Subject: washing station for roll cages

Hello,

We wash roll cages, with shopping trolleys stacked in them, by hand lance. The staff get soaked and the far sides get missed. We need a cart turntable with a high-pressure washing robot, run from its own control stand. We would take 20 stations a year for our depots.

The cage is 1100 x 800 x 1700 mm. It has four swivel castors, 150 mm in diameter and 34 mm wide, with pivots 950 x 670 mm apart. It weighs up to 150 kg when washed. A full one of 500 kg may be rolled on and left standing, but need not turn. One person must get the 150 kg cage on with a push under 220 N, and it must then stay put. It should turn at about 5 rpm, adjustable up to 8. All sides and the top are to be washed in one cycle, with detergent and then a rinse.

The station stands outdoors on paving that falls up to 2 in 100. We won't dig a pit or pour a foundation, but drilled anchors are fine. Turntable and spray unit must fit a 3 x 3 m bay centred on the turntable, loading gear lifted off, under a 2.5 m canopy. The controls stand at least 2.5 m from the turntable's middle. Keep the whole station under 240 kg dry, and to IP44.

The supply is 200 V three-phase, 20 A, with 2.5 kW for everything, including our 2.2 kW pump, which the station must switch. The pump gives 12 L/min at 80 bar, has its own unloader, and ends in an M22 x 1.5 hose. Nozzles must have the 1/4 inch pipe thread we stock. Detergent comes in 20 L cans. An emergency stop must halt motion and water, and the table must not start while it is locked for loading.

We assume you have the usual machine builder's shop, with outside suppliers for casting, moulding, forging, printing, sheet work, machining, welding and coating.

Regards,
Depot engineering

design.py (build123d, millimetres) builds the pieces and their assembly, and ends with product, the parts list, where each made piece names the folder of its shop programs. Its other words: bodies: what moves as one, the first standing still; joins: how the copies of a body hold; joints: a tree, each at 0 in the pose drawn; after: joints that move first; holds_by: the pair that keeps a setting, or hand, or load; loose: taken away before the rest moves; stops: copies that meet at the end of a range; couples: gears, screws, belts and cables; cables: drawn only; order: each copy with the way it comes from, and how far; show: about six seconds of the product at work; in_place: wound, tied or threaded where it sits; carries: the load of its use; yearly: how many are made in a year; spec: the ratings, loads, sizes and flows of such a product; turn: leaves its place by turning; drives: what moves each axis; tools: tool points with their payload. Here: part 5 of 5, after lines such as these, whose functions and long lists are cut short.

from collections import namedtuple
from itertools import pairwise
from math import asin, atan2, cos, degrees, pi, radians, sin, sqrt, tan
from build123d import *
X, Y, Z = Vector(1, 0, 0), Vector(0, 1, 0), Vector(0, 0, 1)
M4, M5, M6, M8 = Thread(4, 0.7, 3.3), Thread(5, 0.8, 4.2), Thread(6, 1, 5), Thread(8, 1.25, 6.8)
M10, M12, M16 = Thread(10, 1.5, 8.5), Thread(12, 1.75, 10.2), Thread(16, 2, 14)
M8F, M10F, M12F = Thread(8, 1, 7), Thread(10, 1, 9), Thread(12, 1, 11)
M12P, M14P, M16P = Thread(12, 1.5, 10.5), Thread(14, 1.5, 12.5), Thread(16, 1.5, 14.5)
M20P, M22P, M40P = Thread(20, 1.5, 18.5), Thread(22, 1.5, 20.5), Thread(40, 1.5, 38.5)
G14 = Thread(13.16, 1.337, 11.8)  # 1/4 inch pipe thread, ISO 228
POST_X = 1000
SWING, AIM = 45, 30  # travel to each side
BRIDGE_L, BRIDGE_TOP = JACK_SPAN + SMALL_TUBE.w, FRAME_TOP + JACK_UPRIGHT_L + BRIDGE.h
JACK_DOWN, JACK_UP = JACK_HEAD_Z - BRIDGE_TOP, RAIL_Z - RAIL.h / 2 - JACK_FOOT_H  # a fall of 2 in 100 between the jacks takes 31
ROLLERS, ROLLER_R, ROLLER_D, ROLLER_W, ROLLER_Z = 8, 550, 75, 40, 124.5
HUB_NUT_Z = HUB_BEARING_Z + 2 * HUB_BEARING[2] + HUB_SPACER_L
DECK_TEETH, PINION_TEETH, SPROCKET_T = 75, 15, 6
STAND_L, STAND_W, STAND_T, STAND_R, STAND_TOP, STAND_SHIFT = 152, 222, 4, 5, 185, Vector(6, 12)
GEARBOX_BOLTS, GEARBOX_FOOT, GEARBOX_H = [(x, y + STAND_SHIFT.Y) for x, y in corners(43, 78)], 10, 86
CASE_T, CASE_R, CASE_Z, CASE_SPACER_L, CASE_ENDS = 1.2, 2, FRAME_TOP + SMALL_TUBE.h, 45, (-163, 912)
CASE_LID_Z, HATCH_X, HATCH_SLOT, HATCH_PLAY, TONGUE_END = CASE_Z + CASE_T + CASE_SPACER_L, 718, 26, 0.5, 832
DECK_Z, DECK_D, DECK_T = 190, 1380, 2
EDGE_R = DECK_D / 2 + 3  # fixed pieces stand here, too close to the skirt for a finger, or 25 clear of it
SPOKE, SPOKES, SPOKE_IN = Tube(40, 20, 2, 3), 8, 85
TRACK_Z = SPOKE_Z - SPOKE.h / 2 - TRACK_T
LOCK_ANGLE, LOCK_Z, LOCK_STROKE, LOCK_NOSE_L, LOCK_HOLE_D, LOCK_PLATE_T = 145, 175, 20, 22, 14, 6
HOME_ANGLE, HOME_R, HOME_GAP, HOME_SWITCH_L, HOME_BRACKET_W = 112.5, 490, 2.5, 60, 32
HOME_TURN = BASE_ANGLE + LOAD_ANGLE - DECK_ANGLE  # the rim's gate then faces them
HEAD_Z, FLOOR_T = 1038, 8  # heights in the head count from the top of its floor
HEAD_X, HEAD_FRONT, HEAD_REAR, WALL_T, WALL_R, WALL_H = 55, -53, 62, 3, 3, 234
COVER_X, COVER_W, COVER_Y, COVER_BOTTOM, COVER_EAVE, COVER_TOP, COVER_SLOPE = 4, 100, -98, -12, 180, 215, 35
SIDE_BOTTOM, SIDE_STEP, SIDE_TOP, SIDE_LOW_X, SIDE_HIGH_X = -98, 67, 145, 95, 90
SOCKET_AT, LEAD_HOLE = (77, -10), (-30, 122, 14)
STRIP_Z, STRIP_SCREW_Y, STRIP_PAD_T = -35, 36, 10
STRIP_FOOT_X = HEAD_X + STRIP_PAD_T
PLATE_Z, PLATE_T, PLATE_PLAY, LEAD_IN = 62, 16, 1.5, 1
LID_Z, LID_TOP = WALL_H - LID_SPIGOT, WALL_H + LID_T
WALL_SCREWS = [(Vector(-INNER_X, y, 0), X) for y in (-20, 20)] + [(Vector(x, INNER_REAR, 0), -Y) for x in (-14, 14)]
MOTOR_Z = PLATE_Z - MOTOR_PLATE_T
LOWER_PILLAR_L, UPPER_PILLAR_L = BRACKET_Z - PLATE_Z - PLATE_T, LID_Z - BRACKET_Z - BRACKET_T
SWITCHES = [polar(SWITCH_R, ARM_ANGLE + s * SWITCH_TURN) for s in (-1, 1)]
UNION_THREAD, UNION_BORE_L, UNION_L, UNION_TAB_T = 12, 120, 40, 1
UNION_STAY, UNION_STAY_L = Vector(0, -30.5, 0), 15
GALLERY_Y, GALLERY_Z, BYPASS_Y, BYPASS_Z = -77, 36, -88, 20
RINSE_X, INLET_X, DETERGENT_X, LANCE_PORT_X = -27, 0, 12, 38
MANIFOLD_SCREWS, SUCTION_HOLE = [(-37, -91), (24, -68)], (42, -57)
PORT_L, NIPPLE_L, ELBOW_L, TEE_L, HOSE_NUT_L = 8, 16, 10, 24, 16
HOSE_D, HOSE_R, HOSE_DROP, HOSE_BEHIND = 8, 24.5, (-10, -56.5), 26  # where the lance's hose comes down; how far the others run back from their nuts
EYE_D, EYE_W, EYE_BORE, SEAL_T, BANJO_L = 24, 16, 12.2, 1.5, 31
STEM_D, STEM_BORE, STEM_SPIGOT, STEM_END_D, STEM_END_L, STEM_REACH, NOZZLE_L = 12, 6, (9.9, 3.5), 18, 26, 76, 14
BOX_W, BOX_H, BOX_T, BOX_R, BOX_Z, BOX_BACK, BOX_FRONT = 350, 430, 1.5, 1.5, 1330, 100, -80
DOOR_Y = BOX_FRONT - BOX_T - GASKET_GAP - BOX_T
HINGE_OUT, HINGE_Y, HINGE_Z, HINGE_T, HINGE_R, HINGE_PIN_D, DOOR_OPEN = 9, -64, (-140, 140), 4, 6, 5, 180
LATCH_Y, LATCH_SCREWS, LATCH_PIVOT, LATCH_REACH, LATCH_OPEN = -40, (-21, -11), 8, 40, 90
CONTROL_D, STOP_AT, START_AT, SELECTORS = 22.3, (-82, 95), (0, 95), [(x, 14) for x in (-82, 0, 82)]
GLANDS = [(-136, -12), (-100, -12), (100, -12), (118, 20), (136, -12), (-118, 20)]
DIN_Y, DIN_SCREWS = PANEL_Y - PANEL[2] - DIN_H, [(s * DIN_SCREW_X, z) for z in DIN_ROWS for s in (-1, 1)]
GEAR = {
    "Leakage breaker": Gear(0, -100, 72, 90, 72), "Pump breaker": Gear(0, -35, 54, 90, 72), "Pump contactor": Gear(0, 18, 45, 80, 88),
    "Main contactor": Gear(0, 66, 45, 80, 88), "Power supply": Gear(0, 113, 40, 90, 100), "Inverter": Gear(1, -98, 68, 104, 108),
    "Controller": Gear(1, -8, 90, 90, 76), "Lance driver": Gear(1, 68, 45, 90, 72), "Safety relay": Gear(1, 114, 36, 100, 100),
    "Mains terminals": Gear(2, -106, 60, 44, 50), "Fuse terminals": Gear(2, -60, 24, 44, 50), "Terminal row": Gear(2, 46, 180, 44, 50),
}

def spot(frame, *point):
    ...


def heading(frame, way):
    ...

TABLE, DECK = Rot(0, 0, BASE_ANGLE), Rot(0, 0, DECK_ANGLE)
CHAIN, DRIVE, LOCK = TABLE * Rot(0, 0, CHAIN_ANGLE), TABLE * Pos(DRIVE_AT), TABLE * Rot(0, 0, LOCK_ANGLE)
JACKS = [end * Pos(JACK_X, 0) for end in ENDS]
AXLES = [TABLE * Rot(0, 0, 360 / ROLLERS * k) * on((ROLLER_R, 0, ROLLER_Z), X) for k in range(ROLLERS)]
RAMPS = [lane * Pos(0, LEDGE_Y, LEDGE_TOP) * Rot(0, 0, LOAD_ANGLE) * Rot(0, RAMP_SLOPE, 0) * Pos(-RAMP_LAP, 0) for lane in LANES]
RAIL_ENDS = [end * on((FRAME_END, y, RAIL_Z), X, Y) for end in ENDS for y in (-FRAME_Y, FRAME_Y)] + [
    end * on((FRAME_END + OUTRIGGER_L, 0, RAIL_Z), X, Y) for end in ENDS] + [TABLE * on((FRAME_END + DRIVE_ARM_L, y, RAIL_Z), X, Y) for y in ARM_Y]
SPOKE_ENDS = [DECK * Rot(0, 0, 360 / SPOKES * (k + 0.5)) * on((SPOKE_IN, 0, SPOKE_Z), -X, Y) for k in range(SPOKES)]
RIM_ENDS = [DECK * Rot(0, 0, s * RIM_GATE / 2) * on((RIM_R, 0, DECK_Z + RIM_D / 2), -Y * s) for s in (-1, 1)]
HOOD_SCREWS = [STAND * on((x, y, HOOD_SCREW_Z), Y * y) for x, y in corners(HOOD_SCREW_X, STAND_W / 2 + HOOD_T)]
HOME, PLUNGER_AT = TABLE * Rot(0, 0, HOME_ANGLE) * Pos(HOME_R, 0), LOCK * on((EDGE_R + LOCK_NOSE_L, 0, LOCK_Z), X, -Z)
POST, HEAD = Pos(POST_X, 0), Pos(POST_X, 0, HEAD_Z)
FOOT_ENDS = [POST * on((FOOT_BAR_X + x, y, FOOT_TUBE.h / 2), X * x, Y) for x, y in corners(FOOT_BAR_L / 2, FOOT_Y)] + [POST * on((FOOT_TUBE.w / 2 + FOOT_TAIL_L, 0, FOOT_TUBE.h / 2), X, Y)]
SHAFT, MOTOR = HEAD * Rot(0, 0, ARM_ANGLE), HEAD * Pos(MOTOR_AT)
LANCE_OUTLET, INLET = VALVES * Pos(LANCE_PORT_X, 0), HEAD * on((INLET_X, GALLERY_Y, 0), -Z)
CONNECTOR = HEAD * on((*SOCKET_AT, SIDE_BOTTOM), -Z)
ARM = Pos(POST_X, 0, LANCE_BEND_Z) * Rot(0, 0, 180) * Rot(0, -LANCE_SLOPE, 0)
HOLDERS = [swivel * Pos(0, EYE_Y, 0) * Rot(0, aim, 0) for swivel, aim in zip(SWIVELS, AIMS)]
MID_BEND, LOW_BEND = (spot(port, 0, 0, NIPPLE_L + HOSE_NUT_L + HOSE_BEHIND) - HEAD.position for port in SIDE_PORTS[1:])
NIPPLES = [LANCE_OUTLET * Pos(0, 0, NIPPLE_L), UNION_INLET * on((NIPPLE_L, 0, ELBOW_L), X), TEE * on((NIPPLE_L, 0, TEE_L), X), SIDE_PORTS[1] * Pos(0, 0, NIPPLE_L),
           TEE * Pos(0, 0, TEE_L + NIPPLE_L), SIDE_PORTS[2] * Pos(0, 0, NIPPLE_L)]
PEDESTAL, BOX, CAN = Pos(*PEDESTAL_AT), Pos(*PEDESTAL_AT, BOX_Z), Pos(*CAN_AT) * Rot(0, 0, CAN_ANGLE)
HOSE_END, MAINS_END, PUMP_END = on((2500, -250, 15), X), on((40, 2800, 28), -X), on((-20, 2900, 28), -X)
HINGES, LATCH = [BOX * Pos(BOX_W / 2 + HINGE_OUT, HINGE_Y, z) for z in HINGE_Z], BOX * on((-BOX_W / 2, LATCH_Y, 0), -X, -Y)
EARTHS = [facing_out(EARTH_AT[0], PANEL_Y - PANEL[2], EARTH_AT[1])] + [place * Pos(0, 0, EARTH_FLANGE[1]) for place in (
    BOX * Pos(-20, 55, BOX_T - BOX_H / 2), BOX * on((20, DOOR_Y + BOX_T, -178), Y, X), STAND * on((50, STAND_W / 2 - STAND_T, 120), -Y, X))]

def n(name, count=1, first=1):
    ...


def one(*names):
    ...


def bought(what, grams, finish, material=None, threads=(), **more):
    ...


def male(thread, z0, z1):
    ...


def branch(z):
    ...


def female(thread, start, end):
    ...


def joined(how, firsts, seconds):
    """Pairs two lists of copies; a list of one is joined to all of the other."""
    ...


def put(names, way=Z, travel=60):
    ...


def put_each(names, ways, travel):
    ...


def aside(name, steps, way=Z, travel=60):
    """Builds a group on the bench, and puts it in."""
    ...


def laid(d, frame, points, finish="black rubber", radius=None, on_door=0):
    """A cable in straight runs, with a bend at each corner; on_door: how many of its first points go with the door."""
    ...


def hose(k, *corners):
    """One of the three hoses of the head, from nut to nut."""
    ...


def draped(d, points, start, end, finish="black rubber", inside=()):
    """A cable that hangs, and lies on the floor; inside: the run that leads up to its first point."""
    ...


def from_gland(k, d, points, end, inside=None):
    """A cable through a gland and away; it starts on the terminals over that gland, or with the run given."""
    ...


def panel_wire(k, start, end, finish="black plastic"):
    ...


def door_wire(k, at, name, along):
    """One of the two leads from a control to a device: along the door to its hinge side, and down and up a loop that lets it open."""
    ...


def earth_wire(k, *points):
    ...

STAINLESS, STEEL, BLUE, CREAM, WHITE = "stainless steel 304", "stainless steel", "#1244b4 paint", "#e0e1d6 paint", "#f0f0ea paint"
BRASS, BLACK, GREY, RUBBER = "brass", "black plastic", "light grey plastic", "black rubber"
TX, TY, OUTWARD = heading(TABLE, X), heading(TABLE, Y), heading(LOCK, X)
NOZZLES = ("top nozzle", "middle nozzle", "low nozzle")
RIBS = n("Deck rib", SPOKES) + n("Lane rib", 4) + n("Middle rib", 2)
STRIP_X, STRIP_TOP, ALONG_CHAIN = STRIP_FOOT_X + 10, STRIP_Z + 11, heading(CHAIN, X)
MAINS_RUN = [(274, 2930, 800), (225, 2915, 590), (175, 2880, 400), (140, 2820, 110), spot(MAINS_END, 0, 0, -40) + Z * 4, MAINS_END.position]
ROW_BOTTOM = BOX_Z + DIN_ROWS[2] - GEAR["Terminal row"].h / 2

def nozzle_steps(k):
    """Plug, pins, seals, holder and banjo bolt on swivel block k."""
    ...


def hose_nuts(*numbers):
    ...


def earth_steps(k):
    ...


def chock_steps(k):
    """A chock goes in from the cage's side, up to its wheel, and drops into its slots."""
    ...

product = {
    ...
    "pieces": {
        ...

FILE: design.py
        "Hose elbow": bought("adjustable hose elbow M10x1 to M12x1.5, 200 bar", 28, STEEL, STAINLESS, [male(M10F, 0, -7.5), branch(ELBOW_L)]),
        "Hose tee": bought("adjustable hose tee M10x1 to two M12x1.5, 200 bar", 50, STEEL, STAINLESS, [male(M10F, 0, -7.5), male(M12P, TEE_L + 7, TEE_L + NIPPLE_L), branch(TEE_L)]),
        "Hose nut": bought("swivel nut M12x1.5, swaged on a braided DN4 hose, 200 bar", 16, STEEL, STAINLESS, [female(M12P, -8, 0)]),
        "Inlet valve": bought("inlet check valve with strainer, opens at 6 bar, M14x1.5 to M22x1.5, 200 bar", 230, "blackened steel", "brass C360", [male(M14P, 0, -9), male(M22P, 100, 114)]),
        "Hose coupling": bought("pressure washer hose coupling M22x1.5", 90, BRASS, "brass C360", [female(M22P, -12, 0)]),
        **{name: bought(f"hexagon spacer M5 x {length}", length / 3, STEEL, STAINLESS, [male(M5, 0, -8), female(M5, length, length - 12)]) for name, length in (
            ("Terminal spacer", SIDE_LOW_X - STRIP_FOOT_X), ("Case spacer", CASE_SPACER_L), ("Union stay", UNION_STAY_L))},
        **{name: bought(f"hexagon spacer M5 x {length}, tapped at both ends", length / 3, STEEL, STAINLESS, [female(M5, 0, 12), female(M5, length, length - 12)]) for name, length in (
            ("Front spacer", HEAD_FRONT - COVER_Y), ("Pulley spacer", SIDE_HIGH_X - HEAD_X))},
        **{name: bought(f"hexagon spacer M6 x {length:g}, stud {stud}", 0.68 * length, STEEL, STAINLESS, [male(M6, 0, -stud), female(M6, length, length - 12)]) for name, length, stud in (
            ("Upper pillar", UPPER_PILLAR_L, 10), ("Lower pillar", LOWER_PILLAR_L, 20))},
        "Earth washer": bought("toothed lock washer DIN 6798 A, M5", 0.3, STEEL, STAINLESS),
        "Earth lug": bought("ring terminal lug M5, 2.5 mm2", 1, "tinned copper", "copper"),
        "Suction filter": bought("weighted suction strainer for 6 mm tube", 60, STEEL, STAINLESS),
        "Terminal strip": bought("terminal strip, 12 ways, 10 A", 35, GREY, "PA6 V0"),
        "Head connector": bought("panel connector 12-pole, 5 A, M20, IP67, keyed", 30, BLACK, "PA6 V0", [male(M20P, 0, -14), male(M22P, 3, 16)]),
        "Head plug": bought("cable connector 12-pole, 5 A, IP67, with bend guard", 70, BLACK, "PA6 V0", [female(M22P, 5, 16)]),
        "Bonded seal": bought("bonded seal M12", 2, STEEL, STAINLESS),
        "Banjo bolt": bought("banjo bolt M12x1.5 x 31, 200 bar", 28, STEEL, STAINLESS, [male(M12P, 2 - EYE_W - 2 * SEAL_T, -BANJO_L)]),
        "Nozzle": bought("fan nozzle 1/4 inch, 40 degrees, 4 L/min at 80 bar", 16, STEEL, "stainless steel 420", [male(G14, 0, -9)]),
        "DIN rail": bought("DIN rail 35 x 7.5, 276 long", 90, "zinc steel", "galvanised steel DX51D"),
        "Leakage breaker": bought("earth-leakage breaker 3-pole 200 V 20 A 30 mA", 420, GREY),
        "Pump breaker": bought("motor circuit breaker 3-pole 200 V 12 A", 300, GREY),
        "Pump contactor": bought("contactor 3-pole 18 A with mirror contact, coil 24 V", 330, "dark grey plastic"),
        "Main contactor": bought("contactor 3-pole 9 A with mirror contact, coil 24 V", 320, "dark grey plastic"),
        "Power supply": bought("power supply 200 V to 24 V 5 A, fused", 480, "aluminium"),
        "Inverter": bought("inverter 200 V three-phase 0.2 kW 1.6 A", 700, BLACK),
        "Controller": bought("PLC 24 V, 14 inputs, 10 outputs", 280, GREY),
        "Lance driver": bought("reversing DC motor driver 24 V 5 A", 140, "green plastic"),
        "Safety relay": bought("safety relay 24 V, two channels, three safety contacts, manual reset", 210, "yellow plastic"),
        "Mains terminals": bought("rail terminals, 8 ways with earth terminals, 32 A", 110, GREY),
        "Fuse terminals": bought("fuse terminals, 3 ways, with fuses 6 A 250 V", 50, GREY),
        "Terminal row": bought("rail terminals, 30 ways with earth terminals, 24 A", 280, GREY),
        "Gland": bought("cable gland M20x1.5, IP68", 14, BLACK, "PA6", [male(M20P, 0, -14)]),
        "Stop button": bought("emergency stop button 22 mm, latching, two NC contacts, 24 V, IP65", 60, "red plastic", None, [male(M22P, 0, -16)]),
        "Start button": bought("push button 22 mm, two NO contacts, 24 V, IP65", 40, BLACK, None, [male(M22P, 0, -16)]),
        "Selector": bought("selector switch 22 mm, three positions, 24 V, IP65", 45, BLACK, None, [male(M22P, 0, -16)]),
        "Control nut": bought("ring nut M22x1.5", 3, BLACK, "PA6", [female(M22P, 0, 6)]),
        "Mains plug": bought("plug 3P+E 200 V 20 A, IP67", 220, BLACK),
        "Pump socket": bought("cable socket 3P+E 200 V 20 A, IP67", 240, BLACK),
        "Detergent can": bought("polyethylene can 20 L", 1100, "#f2f2ee plastic", "HDPE", prop=True),
    },
    "bodies": {
        "base": one("Long rail"),
        "deck": one("Hub", "Hub seal", "Outer spacer", "Hub circlip", "Hub cap", "Deck sprocket", "Deck sheet", "Deck skirt", "Deck centre", "Track", "Rim", "Home flag", "Roll cage", "Cage placard")
        + n("Hub bearing outer", 2) + n("Sprocket screw", 4) + n("Spoke", SPOKES) + n("Spoke plug", SPOKES) + RIBS + n("Rim plug", 2) + n("Deck washer", 4) + n("Deck screw", 4)
        + n("Chock", 4) + n("Chock pin", 4) + n("Small chock pin", 4) + n("Castor wheel", 4) + n("Trolley", 3) + n("Trolley bumper", 2) + n("Trolley handle", 2),
        "table pinion": one("Table motor shaft", "Torque limiter", "Drive sprocket", "End washer", "End screw"),
        **{f"jack {k}": [f"Jack screw-{k}", f"Jack head-{k}", f"Tommy bar-{k}"] for k in (1, 2)},
        **{f"roller {k + 1}": [f"Roller-{k + 1}"] for k in range(ROLLERS)},
        "lock pin": one("Lock pin"),
        **{f"ramp {k}": [f"Ramp-{k}", *n("Ramp screw", 2, 2 * k - 1), *n("Ramp nut", 2, 2 * k - 1)] for k in (1, 2)},
        "lance": one("Lance shaft", "Shaft key", "Shaft circlip", "Short spacer", "Lance pulley", "Stop arm", "Shim", "Long spacer", "Union rotor", "Face seal", "Lance foot", "Lance plug screw",
                     "Lance tube", "Lance pipe", "Pipe stay", "Tip lug", "Lance cap", "Port seal", "Swivel block", "Banjo bolt", "Bonded seal")
        + ["Bonded seal-4", "Gallery plug-3"] + n("Lance bearing inner", 2) + n("Lance screw", 4) + n("Swivel screw", 2) + n("Aim pin", 2),
        "lance pinion": one("Lance motor shaft", "Tail bearing inner", "Pinion bearing inner", "Motor key", "Motor pulley", "Pulley screw"),
        "door": one("Door", "Latch keeper", "Title plate", "Name plate", "Stop button", "Start button") + n("Door lug", 2) + n("Legend plate", 5) + n("Selector", 3) + n("Control nut", 5)
        + ["Weld stud-2", "Earth washer-3", "Earth lug-3", "Earth nut-3"],
        "latch": one("Latch lever"),
        **{name: [f"{piece}-{k + 1}" for piece in ("Nozzle eye", "Nozzle stem", "Nozzle")] for k, name in enumerate(NOZZLES)},
    },
    # Welds are TIG: closed all round on the water pipe, the nozzle stems, the head and the control box, and stitched on deck, case and hood. Studs are set by gun.
    # The post's stainless flange takes a 309L filler, and is masked when the post is coated.
    # Ports, plugs and the lance's plug screw go in with thread sealant, and the screws of hub, deck, drives, lance and head clamp with thread locker.
    # The head's lid and the box's seat are bedded in silicone, which the joins leave out
    "joins": [
        *joined("weld", one("Long rail"), n("Cross rail", 4)), *joined("weld", ["Long rail-2"], n("Cross rail", 4)), *joined("weld", n("Cross rail", 2), n("Outrigger", 2)),
        *joined("weld", one("Cross rail"), n("Drive arm", 2)), *joined("weld", n("Long rail", 2), n("Foot lug", 4)),
        *joined("weld", ["Cross rail-2", "Cross rail-1", "Cross rail-1", "Cross rail-2"], n("Foot lug", 4)), *joined("weld", n("Cross rail", 2, 3), one("Spindle plate")),
        *joined("weld", n("Long rail", 2) + n("Cross rail", 2), one("Roller ring")), *joined("weld", one("Roller ring"), n("Roller fork", ROLLERS)), *joined("weld", n("Roller fork", ROLLERS), n("Roller guard", 2 * ROLLERS)),
        *joined("weld", n("Foot lug", 4), n("Lug nut", 4)), *joined("weld", [f"Roller fork-{k}" for k in (1, 2, 4, 5, 6, 8, 3, 7)], n("Fork gusset", 6) + n("Ring gusset", 2)),
        *joined("weld", ["Cross rail-1", "Long rail-2", "Long rail-2", "Cross rail-2", "Long rail-1", "Long rail-1", "Long rail-2", "Long rail-1"], n("Fork gusset", 6) + n("Ring gusset", 2)),
        *joined("weld", one("Roller ring"), n("Ring gusset", 2)), *joined("weld", one("Box body", "Door", "Drive stand"), n("Weld stud", 3)), ["Roller ring-1", "Home bracket-1", "weld"],
        *joined("weld", ["Long rail-2"], n("Ramp arm", 2)), *joined("weld", one("Roller ring"), n("Ramp arm", 2)), *joined("weld", n("Ramp arm", 2) * 2, n("Ramp post", 2) + n("Lug nut", 2, 5)),
        *joined("weld", n("Ramp ledge", 2) * 2, n("Ramp post", 2) + n("Ramp seat", 2)), *joined("press", n("Ramp arm", 2), n("Ramp arm plug", 2)),
        *joined("press", n("Jack bridge", 2), n("Jack bush", 2)),
        *joined("weld", n("Outrigger", 2), n("Jack upright", 4)), *joined("weld", n("Jack upright", 4), n("Jack bridge", 2)), *joined("weld", n("Drive arm", 2), one("Drive stand")),
        *joined("weld", ["Long rail-2", "Cross rail-2"], one("Lock bracket")), *joined("weld", n("Jack screw", 2), n("Jack head", 2)), *joined("weld", n("Jack head", 2), n("Tommy bar", 2)), *joined("weld", one("Drive hood"), n("Hood leg", 2)),
        *joined("weld", ["Cross rail-4", "Cross rail-3"], n("Case post", 2)), *joined("weld", one("Chain case"), n("Case post", 2) + one("Roller ring")),
        *joined("press", ["Long rail-1", "Long rail-2", "Long rail-2", "Long rail-1", *n("Outrigger", 2), *n("Drive arm", 2)], n("Rail plug", 8)),
        *joined("press", one("Hub"), one("Hub seal", "Hub cap") + n("Hub bearing outer", 2)),
        *joined("weld", one("Deck sheet"), n("Spoke", SPOKES) + RIBS + one("Rim", "Deck skirt")), *joined("weld", one("Deck centre"), n("Spoke", SPOKES)),
        *joined("weld", one("Track"), n("Spoke", SPOKES) + RIBS[:-2] + one("Home flag")), *joined("weld", one("Deck skirt"), n("Spoke", SPOKES) + n("Lane rib", 4)),
        *joined("weld", n("Lane rib", 4), [f"Spoke-{k}" for k in (2, 7, 6, 3)]), *joined("weld", n("Middle rib", 2), [f"Spoke-{k}" for k in (2, 3, 6, 7)]),
        *joined("press", n("Spoke", SPOKES), n("Spoke plug", SPOKES)), *joined("press", one("Rim"), n("Rim plug", 2)), ["Suction filter-1", "Detergent can-1", "rests"],
        *joined("weld", n("Chock", 4) * 2, n("Chock pin", 4) + n("Small chock pin", 4)), *joined("rests", n("Chock", 4) + n("Castor wheel", 4), one("Deck sheet")),
        *joined("weld", one("Foot cross"), n("Foot bar", 2) + one("Foot tail", "Post flange")), *joined("weld", n("Foot bar", 2), n("Anchor lug", 4)), *joined("weld", one("Foot tail"), one("Post flange")),
        *joined("press", [*n("Foot bar") * 2, *n("Foot bar", 1, 2) * 2, "Foot tail-1"], n("Foot plug", 5)),
        *joined("weld", one("Post"), ["Post flange-2", "Gusset-1", "Nozzle pad-1"]), ["Gusset-1", "Post flange-2", "weld"],
        *joined("weld", one("Head floor"), one("Head socket", "Head housing", "Side plate")), ["Head housing-1", "Side plate-1", "weld"], ["Terminal cover-1", "Pulley cover-1", "weld"],
        *joined("weld", one("Head socket", "Head housing", "Side plate"), ["Clamp pad-1", "Nozzle pad-2", "Terminal pad-1"]),
        *joined("weld", one("Head housing", "Side plate"), n("Cover stud", 2)), ["Side plate-1", "Connector shelf-1", "weld"],
        *joined("press", one("Motor plate", "Bearing block"), one("Tail bearing outer", "Pinion bearing outer")), ["Lance motor shaft-1", "Pinion bearing inner-1", "press"],
        *joined("press", one("Bearing plate", "Head lid"), n("Lance bearing outer", 2)), ["Head lid-1", "Lance seal-1", "press"],
        *joined("press", one("Switch bracket"), n("Stop pin", 2)), *joined("press", n("Stop pin", 2), n("Buffer", 2)),
        *joined("glue", one("Head housing", "Side plate", "Box frame", "Door", "Door"), one("Front gasket", "Side gasket", "Door gasket", "Title plate", "Name plate")),
        *joined("weld", one("Lance tube"), one("Lance foot", "Pipe stay", "Tip lug")), *joined("weld", one("Lance pipe"), one("Lance foot", "Pipe stay", "Tip lug")),
        ["Lance tube-1", "Lance cap-1", "press"], *joined("glue", one("Door"), n("Legend plate", 5)),
        *joined("press", n("Swivel block", 3), n("Aim pin", 6)), *joined("weld", n("Nozzle eye", 3), n("Nozzle stem", 3)),
        *joined("weld", one("Column"), one("Pedestal plate", "Box seat")), ["Collar-2", "Box seat-1", "weld"], ["Pedestal dome-1", "Collar-1", "weld"], ["Pedestal dome-1", "Pedestal plate-1", "rests"],
        *joined("weld", one("Box body"), one("Box frame") + n("Box lug", 2) + n("Panel standoff", 4)), *joined("weld", one("Door"), n("Door lug", 2) + one("Latch keeper")),
        *joined("press", n("Box lug", 2), n("Hinge pin", 2)), *joined("press", one("Box body"), n("Latch nut", 2)), *joined("press", one("Mounting panel"), n("Rail nut", 6)),
        *[[f"DIN rail-{gear.row + 1}", f"{name}-1", "snap"] for name, gear in GEAR.items()],
    ],
    "joints": [
        {"name": "table", "type": "hinge", "on": "base", "moves": "deck", "at": [0, 0, HUB_NUT_Z], "axis": [0, 0, 1]},
        {"name": "swing", "type": "hinge", "on": "base", "moves": "lance", "at": [POST_X, 0, HEAD_Z + LID_Z], "axis": [0, 0, 1], "range": [-SWING, SWING]},
        {"name": "table motor", "type": "hinge", "on": "base", "moves": "table pinion", "at": list(spot(DRIVE, 0, 0, STAND_TOP)), "axis": [0, 0, 1]},
        {"name": "lance motor", "type": "hinge", "on": "base", "moves": "lance pinion", "at": list(spot(MOTOR, 0, 0, MOTOR_Z)), "axis": [0, 0, 1]},
        *[{"name": f"roller {k + 1}", "type": "hinge", "on": "base", "moves": f"roller {k + 1}", "at": list(axle.position), "axis": list(heading(axle, Z))} for k, axle in enumerate(AXLES)],
        {"name": "deck lock", "type": "slide", "on": "base", "moves": "lock pin", "at": list(spot(LOCK, EDGE_R, 0, LOCK_Z)), "axis": list(-OUTWARD), "range": [0, LOCK_STROKE],
         "after": {"table": HOME_TURN}, "holds_by": one("Lock body", "Lock pin")},
        # A ramp lies on its ledge and on the floor, hooked in by its two nuts, and is lifted off when the yard is cleared.
        *[{"name": f"ramp {k}", "type": "slide", "on": "base", "moves": f"ramp {k}", "at": list(ramp.position), "axis": [0, 0, 1], "range": [0, 30], "loose": True} for k, ramp in enumerate(RAMPS, 1)],
        # A jack is wound by its welded bar; its thread locks itself.
        *[{"name": f"jack {k}", "type": "screw", "on": "base", "moves": f"jack {k}", "at": list(spot(jack, 0, 0, BRIDGE_TOP)), "axis": [0, 0, 1], "pitch": M16.pitch,
           "range": [-360 * JACK_DOWN / M16.pitch, 360 * JACK_UP / M16.pitch]} for k, jack in enumerate(JACKS, 1)],
        {"name": "latch", "type": "hinge", "on": "base", "moves": "latch", "at": list(spot(LATCH, 0, 0, LATCH_PIVOT)), "axis": [0, 0, -1], "range": [0, LATCH_OPEN], "holds_by": one("Latch base", "Latch lever")},
        {"name": "door", "type": "hinge", "on": "base", "moves": "door", "at": list(HINGES[0].position), "axis": [0, 0, 1], "range": [0, DOOR_OPEN], "after": {"latch": LATCH_OPEN},
         "holds_by": one("Latch lever", "Latch keeper")},
        *[{"name": f"{name} aim", "type": "hinge", "on": "base" if k else "lance", "moves": name, "at": list(HOLDERS[k].position), "axis": list(heading(HOLDERS[k], Y)), "range": [-AIM, AIM],
           "holds_by": [f"Bonded seal-{k + 4}", f"Nozzle eye-{k + 1}"]} for k, name in enumerate(NOZZLES)],
    ],
    "stops": [{"joint": f"{name} aim", "at": s * AIM, "between": [f"Nozzle stem-{k + 1}", f"Aim pin-{2 * k + 1 + (s > 0)}"]} for k, name in enumerate(NOZZLES) for s in (-1, 1)]
    + [{"joint": f"jack {k}", "at": 360 * travel / M16.pitch, "between": [f"{moving}-{k}", f"{fixed}-{k}"]}
       for k in (1, 2) for travel, moving, fixed in ((-JACK_DOWN, "Jack head", "Jack bridge"), (JACK_UP, "Jack screw", "Outrigger"))]
    + [{"joint": "deck lock", "at": LOCK_STROKE, "between": one("Lock pin", "Lock body")}, {"joint": "door", "at": DOOR_OPEN, "between": one("Door", "Box lug")},
       {"joint": "latch", "at": 0, "between": one("Latch lever", "Latch keeper")}, {"joint": "latch", "at": LATCH_OPEN, "between": one("Latch lever", "Latch base")}],
    "couples": [
        {"follows": "table motor", "drive": "table", "ratio": DECK_TEETH / PINION_TEETH, "between": one("Drive sprocket", "Deck sprocket"), "belt": "Chain-1"},
        {"follows": "lance motor", "drive": "swing", "between": one("Motor pulley", "Lance pulley"), "belt": "Belt-1"},
    ],
    # Table: 42 N m at the worm unit, limited to 30, times 75/15; 30 deg/s at 50 Hz, and 48 at 80 Hz, where the worm unit still gives 25.
    # For loading it turns counterclockwise, creeps at 3 Hz along the home flag's 100 mm, and stops within 1 mm; the plunger's pin has 2 mm of play each way.
    # Swing: 10 N m times 60/20, and 40 at the driver's current limit; the worm holds the lance at rest.
    "drives": [
        {"joint": "table", "by": one("Table gearmotor", "Table motor shaft"), "rated": 100, "peak": 150, "speed": 48},
        {"joint": "swing", "by": one("Lance gearmotor", "Lance motor shaft"), "rated": 30, "peak": 40, "speed": 30},
    ],
    "tools": [{"on": "Deck sheet-1", "at": [0, 0, DECK_Z], "payload_kg": 150}, {"on": "Nozzle-1", "at": list(spot(HOLDERS[0], STEM_REACH + NOZZLE_L, 0, 0)), "payload_kg": 2.5}],

    # 200 V three-phase, 20 A: mains plug > leakage breaker, which feeds three branches.
    #   Pump, 2.2 kW, 10 A: pump breaker > pump contactor > mains terminals > pump socket.
    #   Table, 0.2 kW, 1.2 A: 6 A fuses > main contactor > inverter > table motor cable, 4 x 1.0.
    #   24 V, 5 A: 6 A fuses > power supply > controller and safety relay.
    # Earth comes in on the mains terminals; their rail leads it to the panel, the box and the door, and the motor cable's core to the table.
    # The stop button opens the safety relay on two channels. Its three contacts lie in series with the main contactor's coil, with the pump contactor's coil behind the controller's output,
    # and with the lance driver (1.7 A, limited to 2.3) and the valves (0.6 A). Both contactors' mirror contacts lie in its reset loop.
    # The start button's first press only resets the relay; a second press, read by the controller, starts what the selectors (table, lance, detergent and then rinse or rinse alone) have chosen.
    # The home switch and the plunger's sensor each have a cable to a controller input, 3 x 0.34; the table starts only with the pin drawn back.
    # The head cable, 12 x 0.75, carries lance motor, both valves, both limit switches, pressure switch and earth.
    "cables": [
        from_gland(0, 11, MAINS_RUN, -X, [(-125, DIN_Y - 54, 155), (-125, -18, 155), (-150, -18, 60), (-150, -18, -100), (*GLANDS[0], -170)]),
        from_gland(1, 11, [(280, 2955, 800), (215, 2955, 580), (160, 2945, 390), (100, 2915, 100), spot(PUMP_END, 0, 0, -40) + Z * 4, PUMP_END.position], -X),
        from_gland(2, 9, [(484, 2860, 844), (357, 2850, 634), (200, 2800, 400), (110, 2690, 110), (0, 2550, 4.5), (-150, 2000, 4.5), (50, 1450, 4.5), spot(DRIVE, 90, 330, 4.5), spot(DRIVE, 170, 170, 70),
                             spot(DRIVE, 270, 60, 135), spot(DRIVE, 335, 40, STAND_TOP + 40), spot(DRIVE, 290, 40, STAND_TOP + 114), spot(DRIVE, 220, 40, STAND_TOP + 118)], -TX,
                   [(-80, 10, -67), (-80, 10, -100), (*GLANDS[2], -100)]),
        from_gland(3, 6, [(520, 2915, 990), (409, 2870, 918), (107, 2700, 740), (-224, 2500, 544), (-541, 2300, 331),
                             *[spot(TABLE, *p) for p in ((660, 1930, 70), (540, 1500, 3), (480, 1000, 3), (335, 820, 3), (0, 740, 3))],
                             spot(HOME, 130, -10, 3), spot(HOME, 35, 0, 18), spot(HOME, 0, 0, TRACK_Z - HOME_GAP - HOME_SWITCH_L - 6)], Z),
        from_gland(5, 6, [(300, 2965, 960), (200, 2930, 740), (60, 2850, 520), (-160, 2650, 200), (-330, 2350, 3),
                             *[spot(TABLE, *p) for p in ((720, 1920, 3), (470, 1600, 3), (440, 1060, 3), (335, 930, 3), (-335, 860, 3), (-560, 760, 3))],
                             spot(PLUNGER_AT, LOCK_Z - 3, -110, 150), spot(PLUNGER_AT, 140, -40, 110), spot(PLUNGER_AT, 75, -5, 40), spot(PLUNGER_AT, 30, 0, 18)], heading(PLUNGER_AT, -X),
                   [(-38, 46, ROW_BOTTOM - BOX_Z), (-38, 46, -183), (*GLANDS[5], -183)]),
        from_gland(4, 10, [(540, 2895, 985), (430, 2845, 895), (335, 2810, 690), (215, 2750, 420), (185, 2670, 110), (280, 2560, 5), (600, 2560, 5), (860, 2665, 5), (1360, 2960, 5), (2000, 3300, 5), (2450, 2600, 5),
                              (2850, 100, 5), (2600, -270, 5), (2200, -215, 19), (1910, -130, 5), (1700, -90, 55), (1480, -50, 215), (1275, -20, 470), (1135, -5, 690), spot(CONNECTOR, 0, 0, 132)], Z),
        # Water: pressure hose, the hoses of the middle nozzle, the low nozzle and the lance, and the detergent tube.
        # The pump, with the unloader that limits it to 80 bar, is a machine of its own
        draped(13, [spot(INLET, 0, 0, 148), (1010, -80, 760), (1075, -87, 590), (1210, -100, 400), (1430, -120, 190), (1650, -140, 55), (1910, -165, 6.5), (2300, -235, 6.5), HOSE_END.position], -Z, X),
        hose(0, (LANCE_PORT_X, GALLERY_Y, 157), (*HOSE_DROP, 157), (*HOSE_DROP, PLATE_Z - UNION_L - ELBOW_L)),
        hose(1, (MID_BEND.X, MID_BEND.Y, -TEE_L), MID_BEND),
        hose(2, (RINSE_X, GALLERY_Y, -110), (LOW_BEND.X, LOW_BEND.Y, -300), LOW_BEND),
        draped(6, [spot(HEAD, *SUCTION_HOLE, -30), (POST_X + 40, -35, 880), (POST_X + 36, 24, 700), (POST_X, 42, 500), (960, 65, 300), (900, 180, 85), (840, 290, 52), (760, 430, 3), (500, 900, 3), (200, 1480, 3),
                   (0, 1900, 3), (20, 2300, 3), spot(CAN, -120, 170, 3), spot(CAN, -70, 130, 200), spot(CAN, -70, 100, 410),
                   spot(CAN, -70, 40, 475), spot(CAN, -70, 0, 448), spot(CAN, -70, 0, 425), spot(CAN, -70, 0, 58)], -Z, -Z, "#d8d8e8 plastic",
               laid(6, HEAD, [(DETERGENT_X, GALLERY_Y, 120), (DETERGENT_X, GALLERY_Y, 139), (*SUCTION_HOLE, 139), (*SUCTION_HOLE, -12)], radius=18)["through"]),
        # Leads in the head, to the terminal strip, and from there to the connector.
        laid(4, HEAD, [(-32, 18.5, 44), (-32, -19, 52), (30, -19, 52), (STRIP_X, -10, 46), (STRIP_X, -10, STRIP_TOP)]),
        laid(3, HEAD, [(RINSE_X + 7, GALLERY_Y + 12, 66), (RINSE_X + 7, -44, 55), (22, -42, 56), (40, -25, 56), (STRIP_X, -17, 55), (STRIP_X, -15, STRIP_TOP)]),
        laid(3, HEAD, [(RINSE_X + 9.5, -28, GALLERY_Z), (40, -24, GALLERY_Z), (STRIP_X + 4, -4, GALLERY_Z), (STRIP_X + 4, -4, STRIP_TOP)]),
        laid(3, HEAD, [(DETERGENT_X + 7.8, GALLERY_Y + 7.8, 98), (32, -57, 98), (32, -57, 43), (44, -10, 43), (STRIP_X, 2, 43), (STRIP_X, 2, STRIP_TOP)]),
        laid(3, HEAD, [SWITCHES[0] + Z * 161, SWITCHES[0] + Z * 179, (27, -29, 179), (27, -29, LEAD_HOLE[1]), (STRIP_X + 4, -28.5, LEAD_HOLE[1]), (STRIP_X + 4, -20, STRIP_TOP)]),
        laid(3, HEAD, [SWITCHES[1] + Z * 161, SWITCHES[1] + Z * 187, (30, 14, 187), (24, -32, 187), (24, -32, LEAD_HOLE[1]), (STRIP_X - 4, -31.8, LEAD_HOLE[1]), (STRIP_X - 4, -22, STRIP_TOP)]),
        laid(6, HEAD, [(*SOCKET_AT, STRIP_Z - 11), (*SOCKET_AT, SIDE_BOTTOM + 14)]),
        # Wiring of the control box.
        *[panel_wire(k, *ends) for k, ends in enumerate([
            (("Leakage breaker", -1, 20), ("Pump breaker", -1, 0)), (("Leakage breaker", -1, 0), ("Fuse terminals", 1, -8)), (("Fuse terminals", 1, 0), ("Main contactor", -1, -12)),
            (("Pump breaker", 1, 0), ("Pump contactor", 1, -10)), (("Pump contactor", -1, 0), ("Mains terminals", 1, 15)),
            (("Main contactor", -1, 10), ("Inverter", 1, -20)), (("Power supply", -1, 12), ("Safety relay", 1, -14)),
            (("Power supply", -1, 0), ("Controller", 1, 35)), (("Safety relay", 1, 12), ("Main contactor", -1, 0)), (("Safety relay", -1, 0), ("Lance driver", -1, 10)),
            (("Lance driver", -1, -10), ("Terminal row", 1, 70)), (("Controller", -1, 0), ("Terminal row", 1, 24)), (("Fuse terminals", 1, 8), ("Power supply", -1, -12)),
            (("Controller", 1, 20), ("Lance driver", 1, 0)), (("Safety relay", 1, -8), ("Pump contactor", -1, 12)), (("Safety relay", -1, -12), ("Controller", -1, 30)),
            (("Pump contactor", 1, 14), ("Main contactor", 1, -14)), (("Controller", -1, 15), ("Safety relay", -1, 6)),
            (("Terminal row", 1, -20), ("Safety relay", -1, 12)), (("Controller", 1, -35), ("Inverter", 1, 20))])],
        *[door_wire(2 * k + side, at, name, along + 3 * side) for side in (0, 1) for k, (at, name, along) in enumerate([
            (STOP_AT, "Safety relay", 4), (START_AT, "Safety relay", -4), (START_AT, "Controller", 24), *[(at, "Controller", 10 * j - 12) for j, at in enumerate(SELECTORS)]])],
        # The earth core runs inside the mains cable from the plug, and leaves its sheath over the gland.
        from_gland(0, 3, MAINS_RUN, -X, [(-130, 55, ROW_BOTTOM - BOX_Z), (-130, 55, -185), (*GLANDS[0], -185)]) | {"finish": "green plastic"},
        earth_wire(0, (30, 0, 3), (30, 0, 26), (30, ROW_BOTTOM - EARTHS[0].position.Z, 26)), earth_wire(1, (30, 0, 3), (30, 0, ROW_BOTTOM - EARTHS[1].position.Z)),
        laid(3, BOX, [spot(EARTHS[2], 16, 0, 3) - BOX.position, (60, DOOR_Y + 5.5, -178), (60, -36, -70), (125, -36, -70), (125, -36, -178), (125, 55, -178), (125, 55, ROW_BOTTOM - BOX_Z)], "green plastic", on_door=3),
        earth_wire(3, (50, 0, 3), (50, 180, 3), (110, 180, 3), (110, 180, 38)),
    ],
    "order": [
        # Table base
        put("Long rail-1"), put(n("Cross rail", 4), TY, 30), put("Long rail-2", TY, 30), put("Spindle plate-1"), put(n("Foot lug", 4)), put(n("Lug nut", 4), -Z, 20),
        put(n("Outrigger", 2) + n("Drive arm", 2) + n("Ramp arm", 2) + n("Fork gusset", 6) + n("Ring gusset", 2)), put(n("Lug nut", 2, 5), -Z, 20),
        put("Roller ring-1"), put(n("Roller fork", ROLLERS)), put(n("Roller guard", 2 * ROLLERS)), put(n("Jack upright", 4) + n("Ramp post", 2)), put(n("Jack bridge", 2) + n("Ramp ledge", 2)), put(n("Ramp seat", 2)),
        put(n("Case post", 2)), *aside("chain case", [put("Chain case-1"), put(n("Case spacer", 6), Z, 50), put(n("Case nut", 6), -Z, 12)]),
        *aside("stand", [put("Drive stand-1"), put("Weld stud-3", -TY, 15)]), put(one("Lock bracket", "Home bracket")),
        {"put": n("Jack bush", 2), "path": [[0, 0, -25], list(-TY * 60)]}, put(n("Jack screw", 2), -Z, 310), put(n("Jack head", 2), Z, 20), *put_each(n("Tommy bar", 2), (TX, -TX), 110),
        *earth_steps(4), put("Chain guide-1"), put(n("Guide screw", 2), -Z, 15),
        *put_each(n("Rail plug", 8), [heading(end, Z) for end in RAIL_ENDS], 20), put(n("Ramp arm plug", 2), TY, 20), put(n("Levelling foot", 6), -Z, 100),
        put(n("Foot nut", 4), Z, 150), {"put": n("Foot nut", 2, 5), "path": [[0, 0, 55], list(-TY * 40), [0, 0, 100]]},
        *[step for k, axle in enumerate(AXLES, 1) for step in (put([f"Roller-{k}", f"Roller sleeve-{k}"]), put(f"Axle screw-{k}", heading(axle, Z), 80), put(f"Axle nut-{k}", heading(axle, -Z), 20))],
        put("Spindle-1"), put(n("Spindle washer", 4), Z, 30), put(n("Spindle screw", 4), Z, 30),
        *aside("hub", [put("Hub-1"), put("Hub seal-1", -Z, 15), put(one("Hub bearing outer", "Hub bearing inner"), Z, 100), put(one("Inner spacer", "Outer spacer"), Z, 80),
                       put(["Hub bearing outer-2", "Hub bearing inner-2"], Z, 70), put("Hub circlip-1", Z, 50), put("Deck sprocket-1", -Z), put(n("Sprocket screw", 4), -Z, 30)], Z, 80),
        put("Spindle nut-1", Z, 50), put("Hub cap-1", Z, 15),
        *aside("table drive", [put(one("Table gearmotor", "Table motor shaft", "Torque limiter")), put("Drive sprocket-1", -Z, 30), put("End washer-1", -Z, 10), put("End screw-1", -Z, 20)], Z, 80),
        *[put(f"Gearbox {name}-{k}", TX * (x / abs(x)), 60) for name in ("washer", "nut") for k, (x, y) in enumerate(GEARBOX_BOLTS, 1)], put(n("Gearbox screw", 4), Z, 100),
        {"put": ["Chain-1"], "in_place": "wound"},
        {"put": ["Case lid-1"], "turn": {"at": list(spot(CHAIN, TONGUE_END, 0, CASE_LID_Z)), "axis": list(heading(CHAIN, Y)), "angle": 3}, "path": [list(-ALONG_CHAIN * 130), [0, 0, 40]]},
        put("Case hatch-1", ALONG_CHAIN, 240), put(n("Case screw", 6), Z, 15),
        *aside("hood", [put("Drive hood-1"), put(n("Hood leg", 2), -Z, 30)], Z, 190), *put_each(n("Hood screw", 4), [heading(place, Z) for place in HOOD_SCREWS], 15),
        *aside("plunger", [put(one("Lock body", "Lock pin")), put("Lock nut-1", -OUTWARD, 20)], OUTWARD, 20),
        *aside("home switch", [put("Home switch-1"), put("Home switch nut-2", -Z, 35)], Z, 30), put("Home switch nut-1", -Z, 22),
        # Deck
        *aside("deck", [put("Deck sheet-1"), put(n("Spoke", SPOKES), -Z), put(RIBS, -Z), put("Deck skirt-1", -Z), put(one("Deck centre", "Track"), -Z), put("Home flag-1", -Z), put("Rim-1"),
                        *put_each(n("Rim plug", 2), [heading(end, Z) for end in RIM_ENDS], 15),
                        *[{"put": [name], "path": [list(heading(end, Z) * SPOKE_IN), [0, 0, -40]]} for name, end in zip(n("Spoke plug", SPOKES), SPOKE_ENDS)]], Z, 200),
        put(n("Deck washer", 4), Z, 30), put(n("Deck screw", 4), Z, 50),
        *[step for k, ramp in enumerate(RAMPS, 1) for step in aside(f"pegged ramp {k}", [
            put(f"Ramp-{k}"), put(n("Ramp screw", 2, 2 * k - 1), heading(ramp, Z), 20), put(n("Ramp nut", 2, 2 * k - 1), heading(ramp, -Z), 15)], Z, 30)],
        # Foot and post
        *aside("foot", [put("Foot cross-1"), put(n("Foot bar", 2) + one("Foot tail")), put(n("Anchor lug", 4)), put("Post flange-1"), *put_each(n("Foot plug", 5), [heading(end, Z) for end in FOOT_ENDS], 20)], X, 300),
        *aside("post", [put("Post flange-2"), put("Post-1"), put("Gusset-1", X), put("Nozzle pad-1", -X)]),
        put(n("Flange bolt", 4), Z, 30), put(n("Flange nut", 4), -Z, 15),
        # Head
        *aside("head", [
            put("Head floor-1"), put("Head socket-1", -Z), put("Head housing-1"), put("Side plate-1", X), put(one("Clamp pad", "Cover stud"), -Y, 15), put("Nozzle pad-2", -X, 15),
            put(one("Terminal pad", "Connector shelf") + ["Cover stud-2"], X, 15),
            # Everything goes onto the shaft in the open. The belt is hung on the pulley before the bearing plate, and drawn out through the side window once the cartridge is in.
            *aside("cartridge", [
                put("Lance shaft-1"), *aside("lid", [put("Head lid-1"), put("Lance seal-1", Z, 12), put(["Lance bearing outer-2", "Lance bearing inner-2"], -Z, 20), put(n("Upper pillar", 3), -Z, 15)], -Z, 185),
                put("Long spacer-1", -Z, 165),
                *aside("switches", [put("Switch bracket-1"), put(n("Stop pin", 2), Z, 30), put(n("Buffer", 2), -Z, 20), put(n("Limit switch", 2), Z, 20), put(n("Limit switch nut", 2), Z, 35)], -Z, 110),
                put(n("Lower pillar", 3), -Z, 25), put("Shaft key-1", heading(SHAFT, X), 6), put("Stop arm-1", -Z, 70), put("Lance pulley-1", -Z, 60), put("Shim-1", -Z, 25), put("Short spacer-1", -Z, 25),
                *aside("bearing plate", [put("Bearing plate-1"), put(one("Lance bearing outer", "Lance bearing inner"), Z, 20)], -Z, 25), put(n("Pillar screw", 3), -Z, 30),
                put("Shaft circlip-1", -Z, 15), put("Union stay-1", -Z, 12), put(one("Union rotor", "Union body"), -Z, 15), put(one("Stay bolt", "Hose elbow"), -Z, 12)], Z, 240),
            *put_each(n("Wall screw", 8), [-way for at, way in WALL_SCREWS] * 2, 15), put(n("Bracket screw", 2), Y, 12), put("Grommet-1", X, 10),
            # The shaft's rear end rests on the anvil, and a sleeve presses on each bearing's inner ring.
            {"group": "lance motor", "steps": [
                put(one("Lance gearmotor", "Lance motor shaft")), *aside("motor plate", [put("Motor plate-1"), put(one("Tail bearing outer", "Tail bearing inner"), -Z, 10)]),
                *aside("bearing block", [put("Bearing block-1"), put(one("Pinion bearing outer", "Pinion bearing inner"), Z, 12)], Z, 50),
                put(n("Motor screw", 4), Z, 35), put("Motor key-1", X, 6), put("Motor pulley-1", Z, 35), put("Pulley screw-1", -X, 12)]},
            # The motor slides in under the raised belt and on into the notch; the belt drops over the flange, and the motor is drawn back and bolted.
            {"put": ["@lance motor"], "path": [[0, -1.5, 0], [115, 0, 0]]}, {"put": ["Belt-1"], "in_place": "wound"}, put(n("Tension washer", 2), Y, 10), put(n("Tension bolt", 2), Y, 15),
            *aside("middle swivel", nozzle_steps(2), -X, 20), put(n("Swivel screw", 2, 3), -X, 55), *hose_nuts(2), put(one("Front gasket", "Front spacer"), -Y, 60),
            *aside("valves", [put("Manifold-1"), put(n("Gallery plug", 2), Y, 12), put("Pressure switch-1", Y, 12), put(one("Injector", "Bypass check valve"), X, 50),
                              put(one("Rinse valve", "Hose fitting", "Detergent check valve"), Z, 32), put("Detergent valve-1", Z, 12)], -Y, 60),
            put(n("Manifold screw", 2), -Z, 20), put("Hose tee-1", -Z, 20), *hose_nuts(1, 3, 4, 5),
            put("Front cover-1", -Y), put("Sealing washer-1", -Y, 10), put(one("Cover screw") + n("Cover edge screw", 2), -Y, 15),
            put(one("Side gasket", "Terminal strip", "Terminal spacer", "Pulley spacer"), X, 45), put(n("Strip screw", 2), X, 15),
            put("Head connector-1", -Z, 20), {"put": ["Connector nut-1"], "path": [[0, 0, 12], [40, 0, 0]]},
            *aside("side cover", [put("Terminal cover-1"), put("Pulley cover-1")], X, 50), put(n("Sealing washer", 2, 2), X, 10), put(n("Cover screw", 2, 2), X, 15),
        ], Z, 110),
        put(n("Clamp screw", 4), -Y, 20), put("Inlet valve-1", -Z, 25), put(one("Hose coupling", "Head plug"), -Z, 20),
        *aside("low swivel", nozzle_steps(3), -X, 30), put(n("Swivel screw", 2, 5), -X, 55), *hose_nuts(6),
        # Lance
        put("Face seal-1", Z, 10),
        *aside("lance", [put("Pipe stay-1"), put("Lance pipe-1", Z, 330), put("Lance tube-1", Z, 330), put("Lance foot-1", -Z, 15),
                         put("Tip lug-1", heading(ARM, X), 80), put("Lance cap-1", heading(ARM, X), 15), put("Lance plug screw-1", -X, 10)], Z, 20),
        put(n("Lance screw", 4), Z, 20), *aside("top swivel", nozzle_steps(1), heading(ARM, X), 80), put(n("Swivel screw", 2), heading(ARM, X), 55),
        # Control pedestal
        *aside("pedestal", [put("Pedestal plate-1"), put("Column-1"), *aside("dome", [put("Pedestal dome-1"), put("Collar-1")], Z, 1120), put("Collar-2", Z, 80), put("Box seat-1")], Y, 300),
        *aside("box", [put("Box body-1"), put(n("Latch nut", 2), X, 10), put("Weld stud-1", Z, 15), put(n("Panel standoff", 4), -Y, 15), put("Box frame-1", -Y, 20), put(n("Box lug", 2), X, 15)]),
        put(n("Box screw", 4), -Z, 20), put(n("Box nut", 4), Z, 15), put(n("Gland", len(GLANDS)), -Z, 20), put(n("Gland nut", len(GLANDS)), Z, 15), *earth_steps(2),
        *aside("panel", [put("Mounting panel-1"), put(n("Rail nut", 6), Y, 10), put("Earth stud-1", Y, 15), *earth_steps(1),
                         put(n("DIN rail", 3), -Y, 15), put(n("Rail screw", 6), -Y, 15), put(one(*GEAR), -Y, 20)], -Y, 180),
        put(n("Panel screw", 4), -Y, 15), put("Door gasket-1", -Y, 10), put(n("Hinge washer", 2), Z, 10),
        *aside("door", [put("Door-1"), put(n("Door lug", 2), X, 15), put("Latch keeper-1", -X, 15), put("Weld stud-2", Y, 25), *earth_steps(3),
                        put(one("Stop button", "Start button", "Title plate", "Name plate") + n("Legend plate", 5) + n("Selector", 3), -Y, 55), put(n("Control nut", 5), Y, 55)], -Y),
        put(n("Hinge pin", 2), Z, 15), put(one("Latch base", "Latch lever"), -X, 20), put(n("Latch screw", 2), -X, 12),
        put(one("Mains plug", "Pump socket", "Detergent can") + ["Hose coupling-2"]), put("Suction filter-1", Z, 440),
        put(one("Roll cage", "Cage placard") + n("Castor wheel", 4) + n("Trolley", 3) + n("Trolley bumper", 2) + n("Trolley handle", 2), Z, 30),
        *[step for k in range(4) for step in chock_steps(k)],
    ],
    "show": [{"move": {"table": table, "swing": swing, **{f"roller {k + 1}": -table * ROLLER_R / (ROLLER_D / 2) for k in range(ROLLERS)}}, "seconds": seconds, "steady": True}
             for table, swing, seconds in ((45, 40, 1.5), (135, -40, 3), (180, 0, 1.5))],
    # A full cage of 500 kg may roll on and stand; the table turns 150.
    "carries": [{"on": ["Deck sheet-1"], "newtons": 5000}, {"on": n("Ramp", 2), "newtons": 2500}, {"on": n("Ramp seat", 2), "newtons": 2500}],
    # The control box, the lance motor and the valves are IP65, and the table motor IP66; the head's 24 V terminals lie in a room that drains below, and set the number.
    "spec": {
        "grams": 177000, "volts": 200, "watts": 2500, "ip": 44,
        "mates": [["Inlet valve-1", "M22x1.5"], ["Nozzle stem-1", "G1/4"]],
        "loads": [{"in": "Manifold-1", "bar": 80}, {"in": "Lance pipe-1", "bar": 80}, {"on": "Nozzle-1", "newtons": 25, "way": list(heading(HOLDERS[0], -X))}],
        # Hoses join the manifold's passages to those of the nozzles.
        "flows": [{"of": "water", "bar": 80, "in": list(start), "out": list(end), "bore": 3} for start, end in (
            *[(spot(INLET, 0, 0, 110), spot(NIPPLES[k], 0, 0, 12)) for k in (0, 2, 4)],
            *[(spot(NIPPLES[2 * k + 1], 0, 0, 12), spot(holder, STEM_REACH + 4, 0, 0)) for k, holder in enumerate(HOLDERS)])],
    },
}
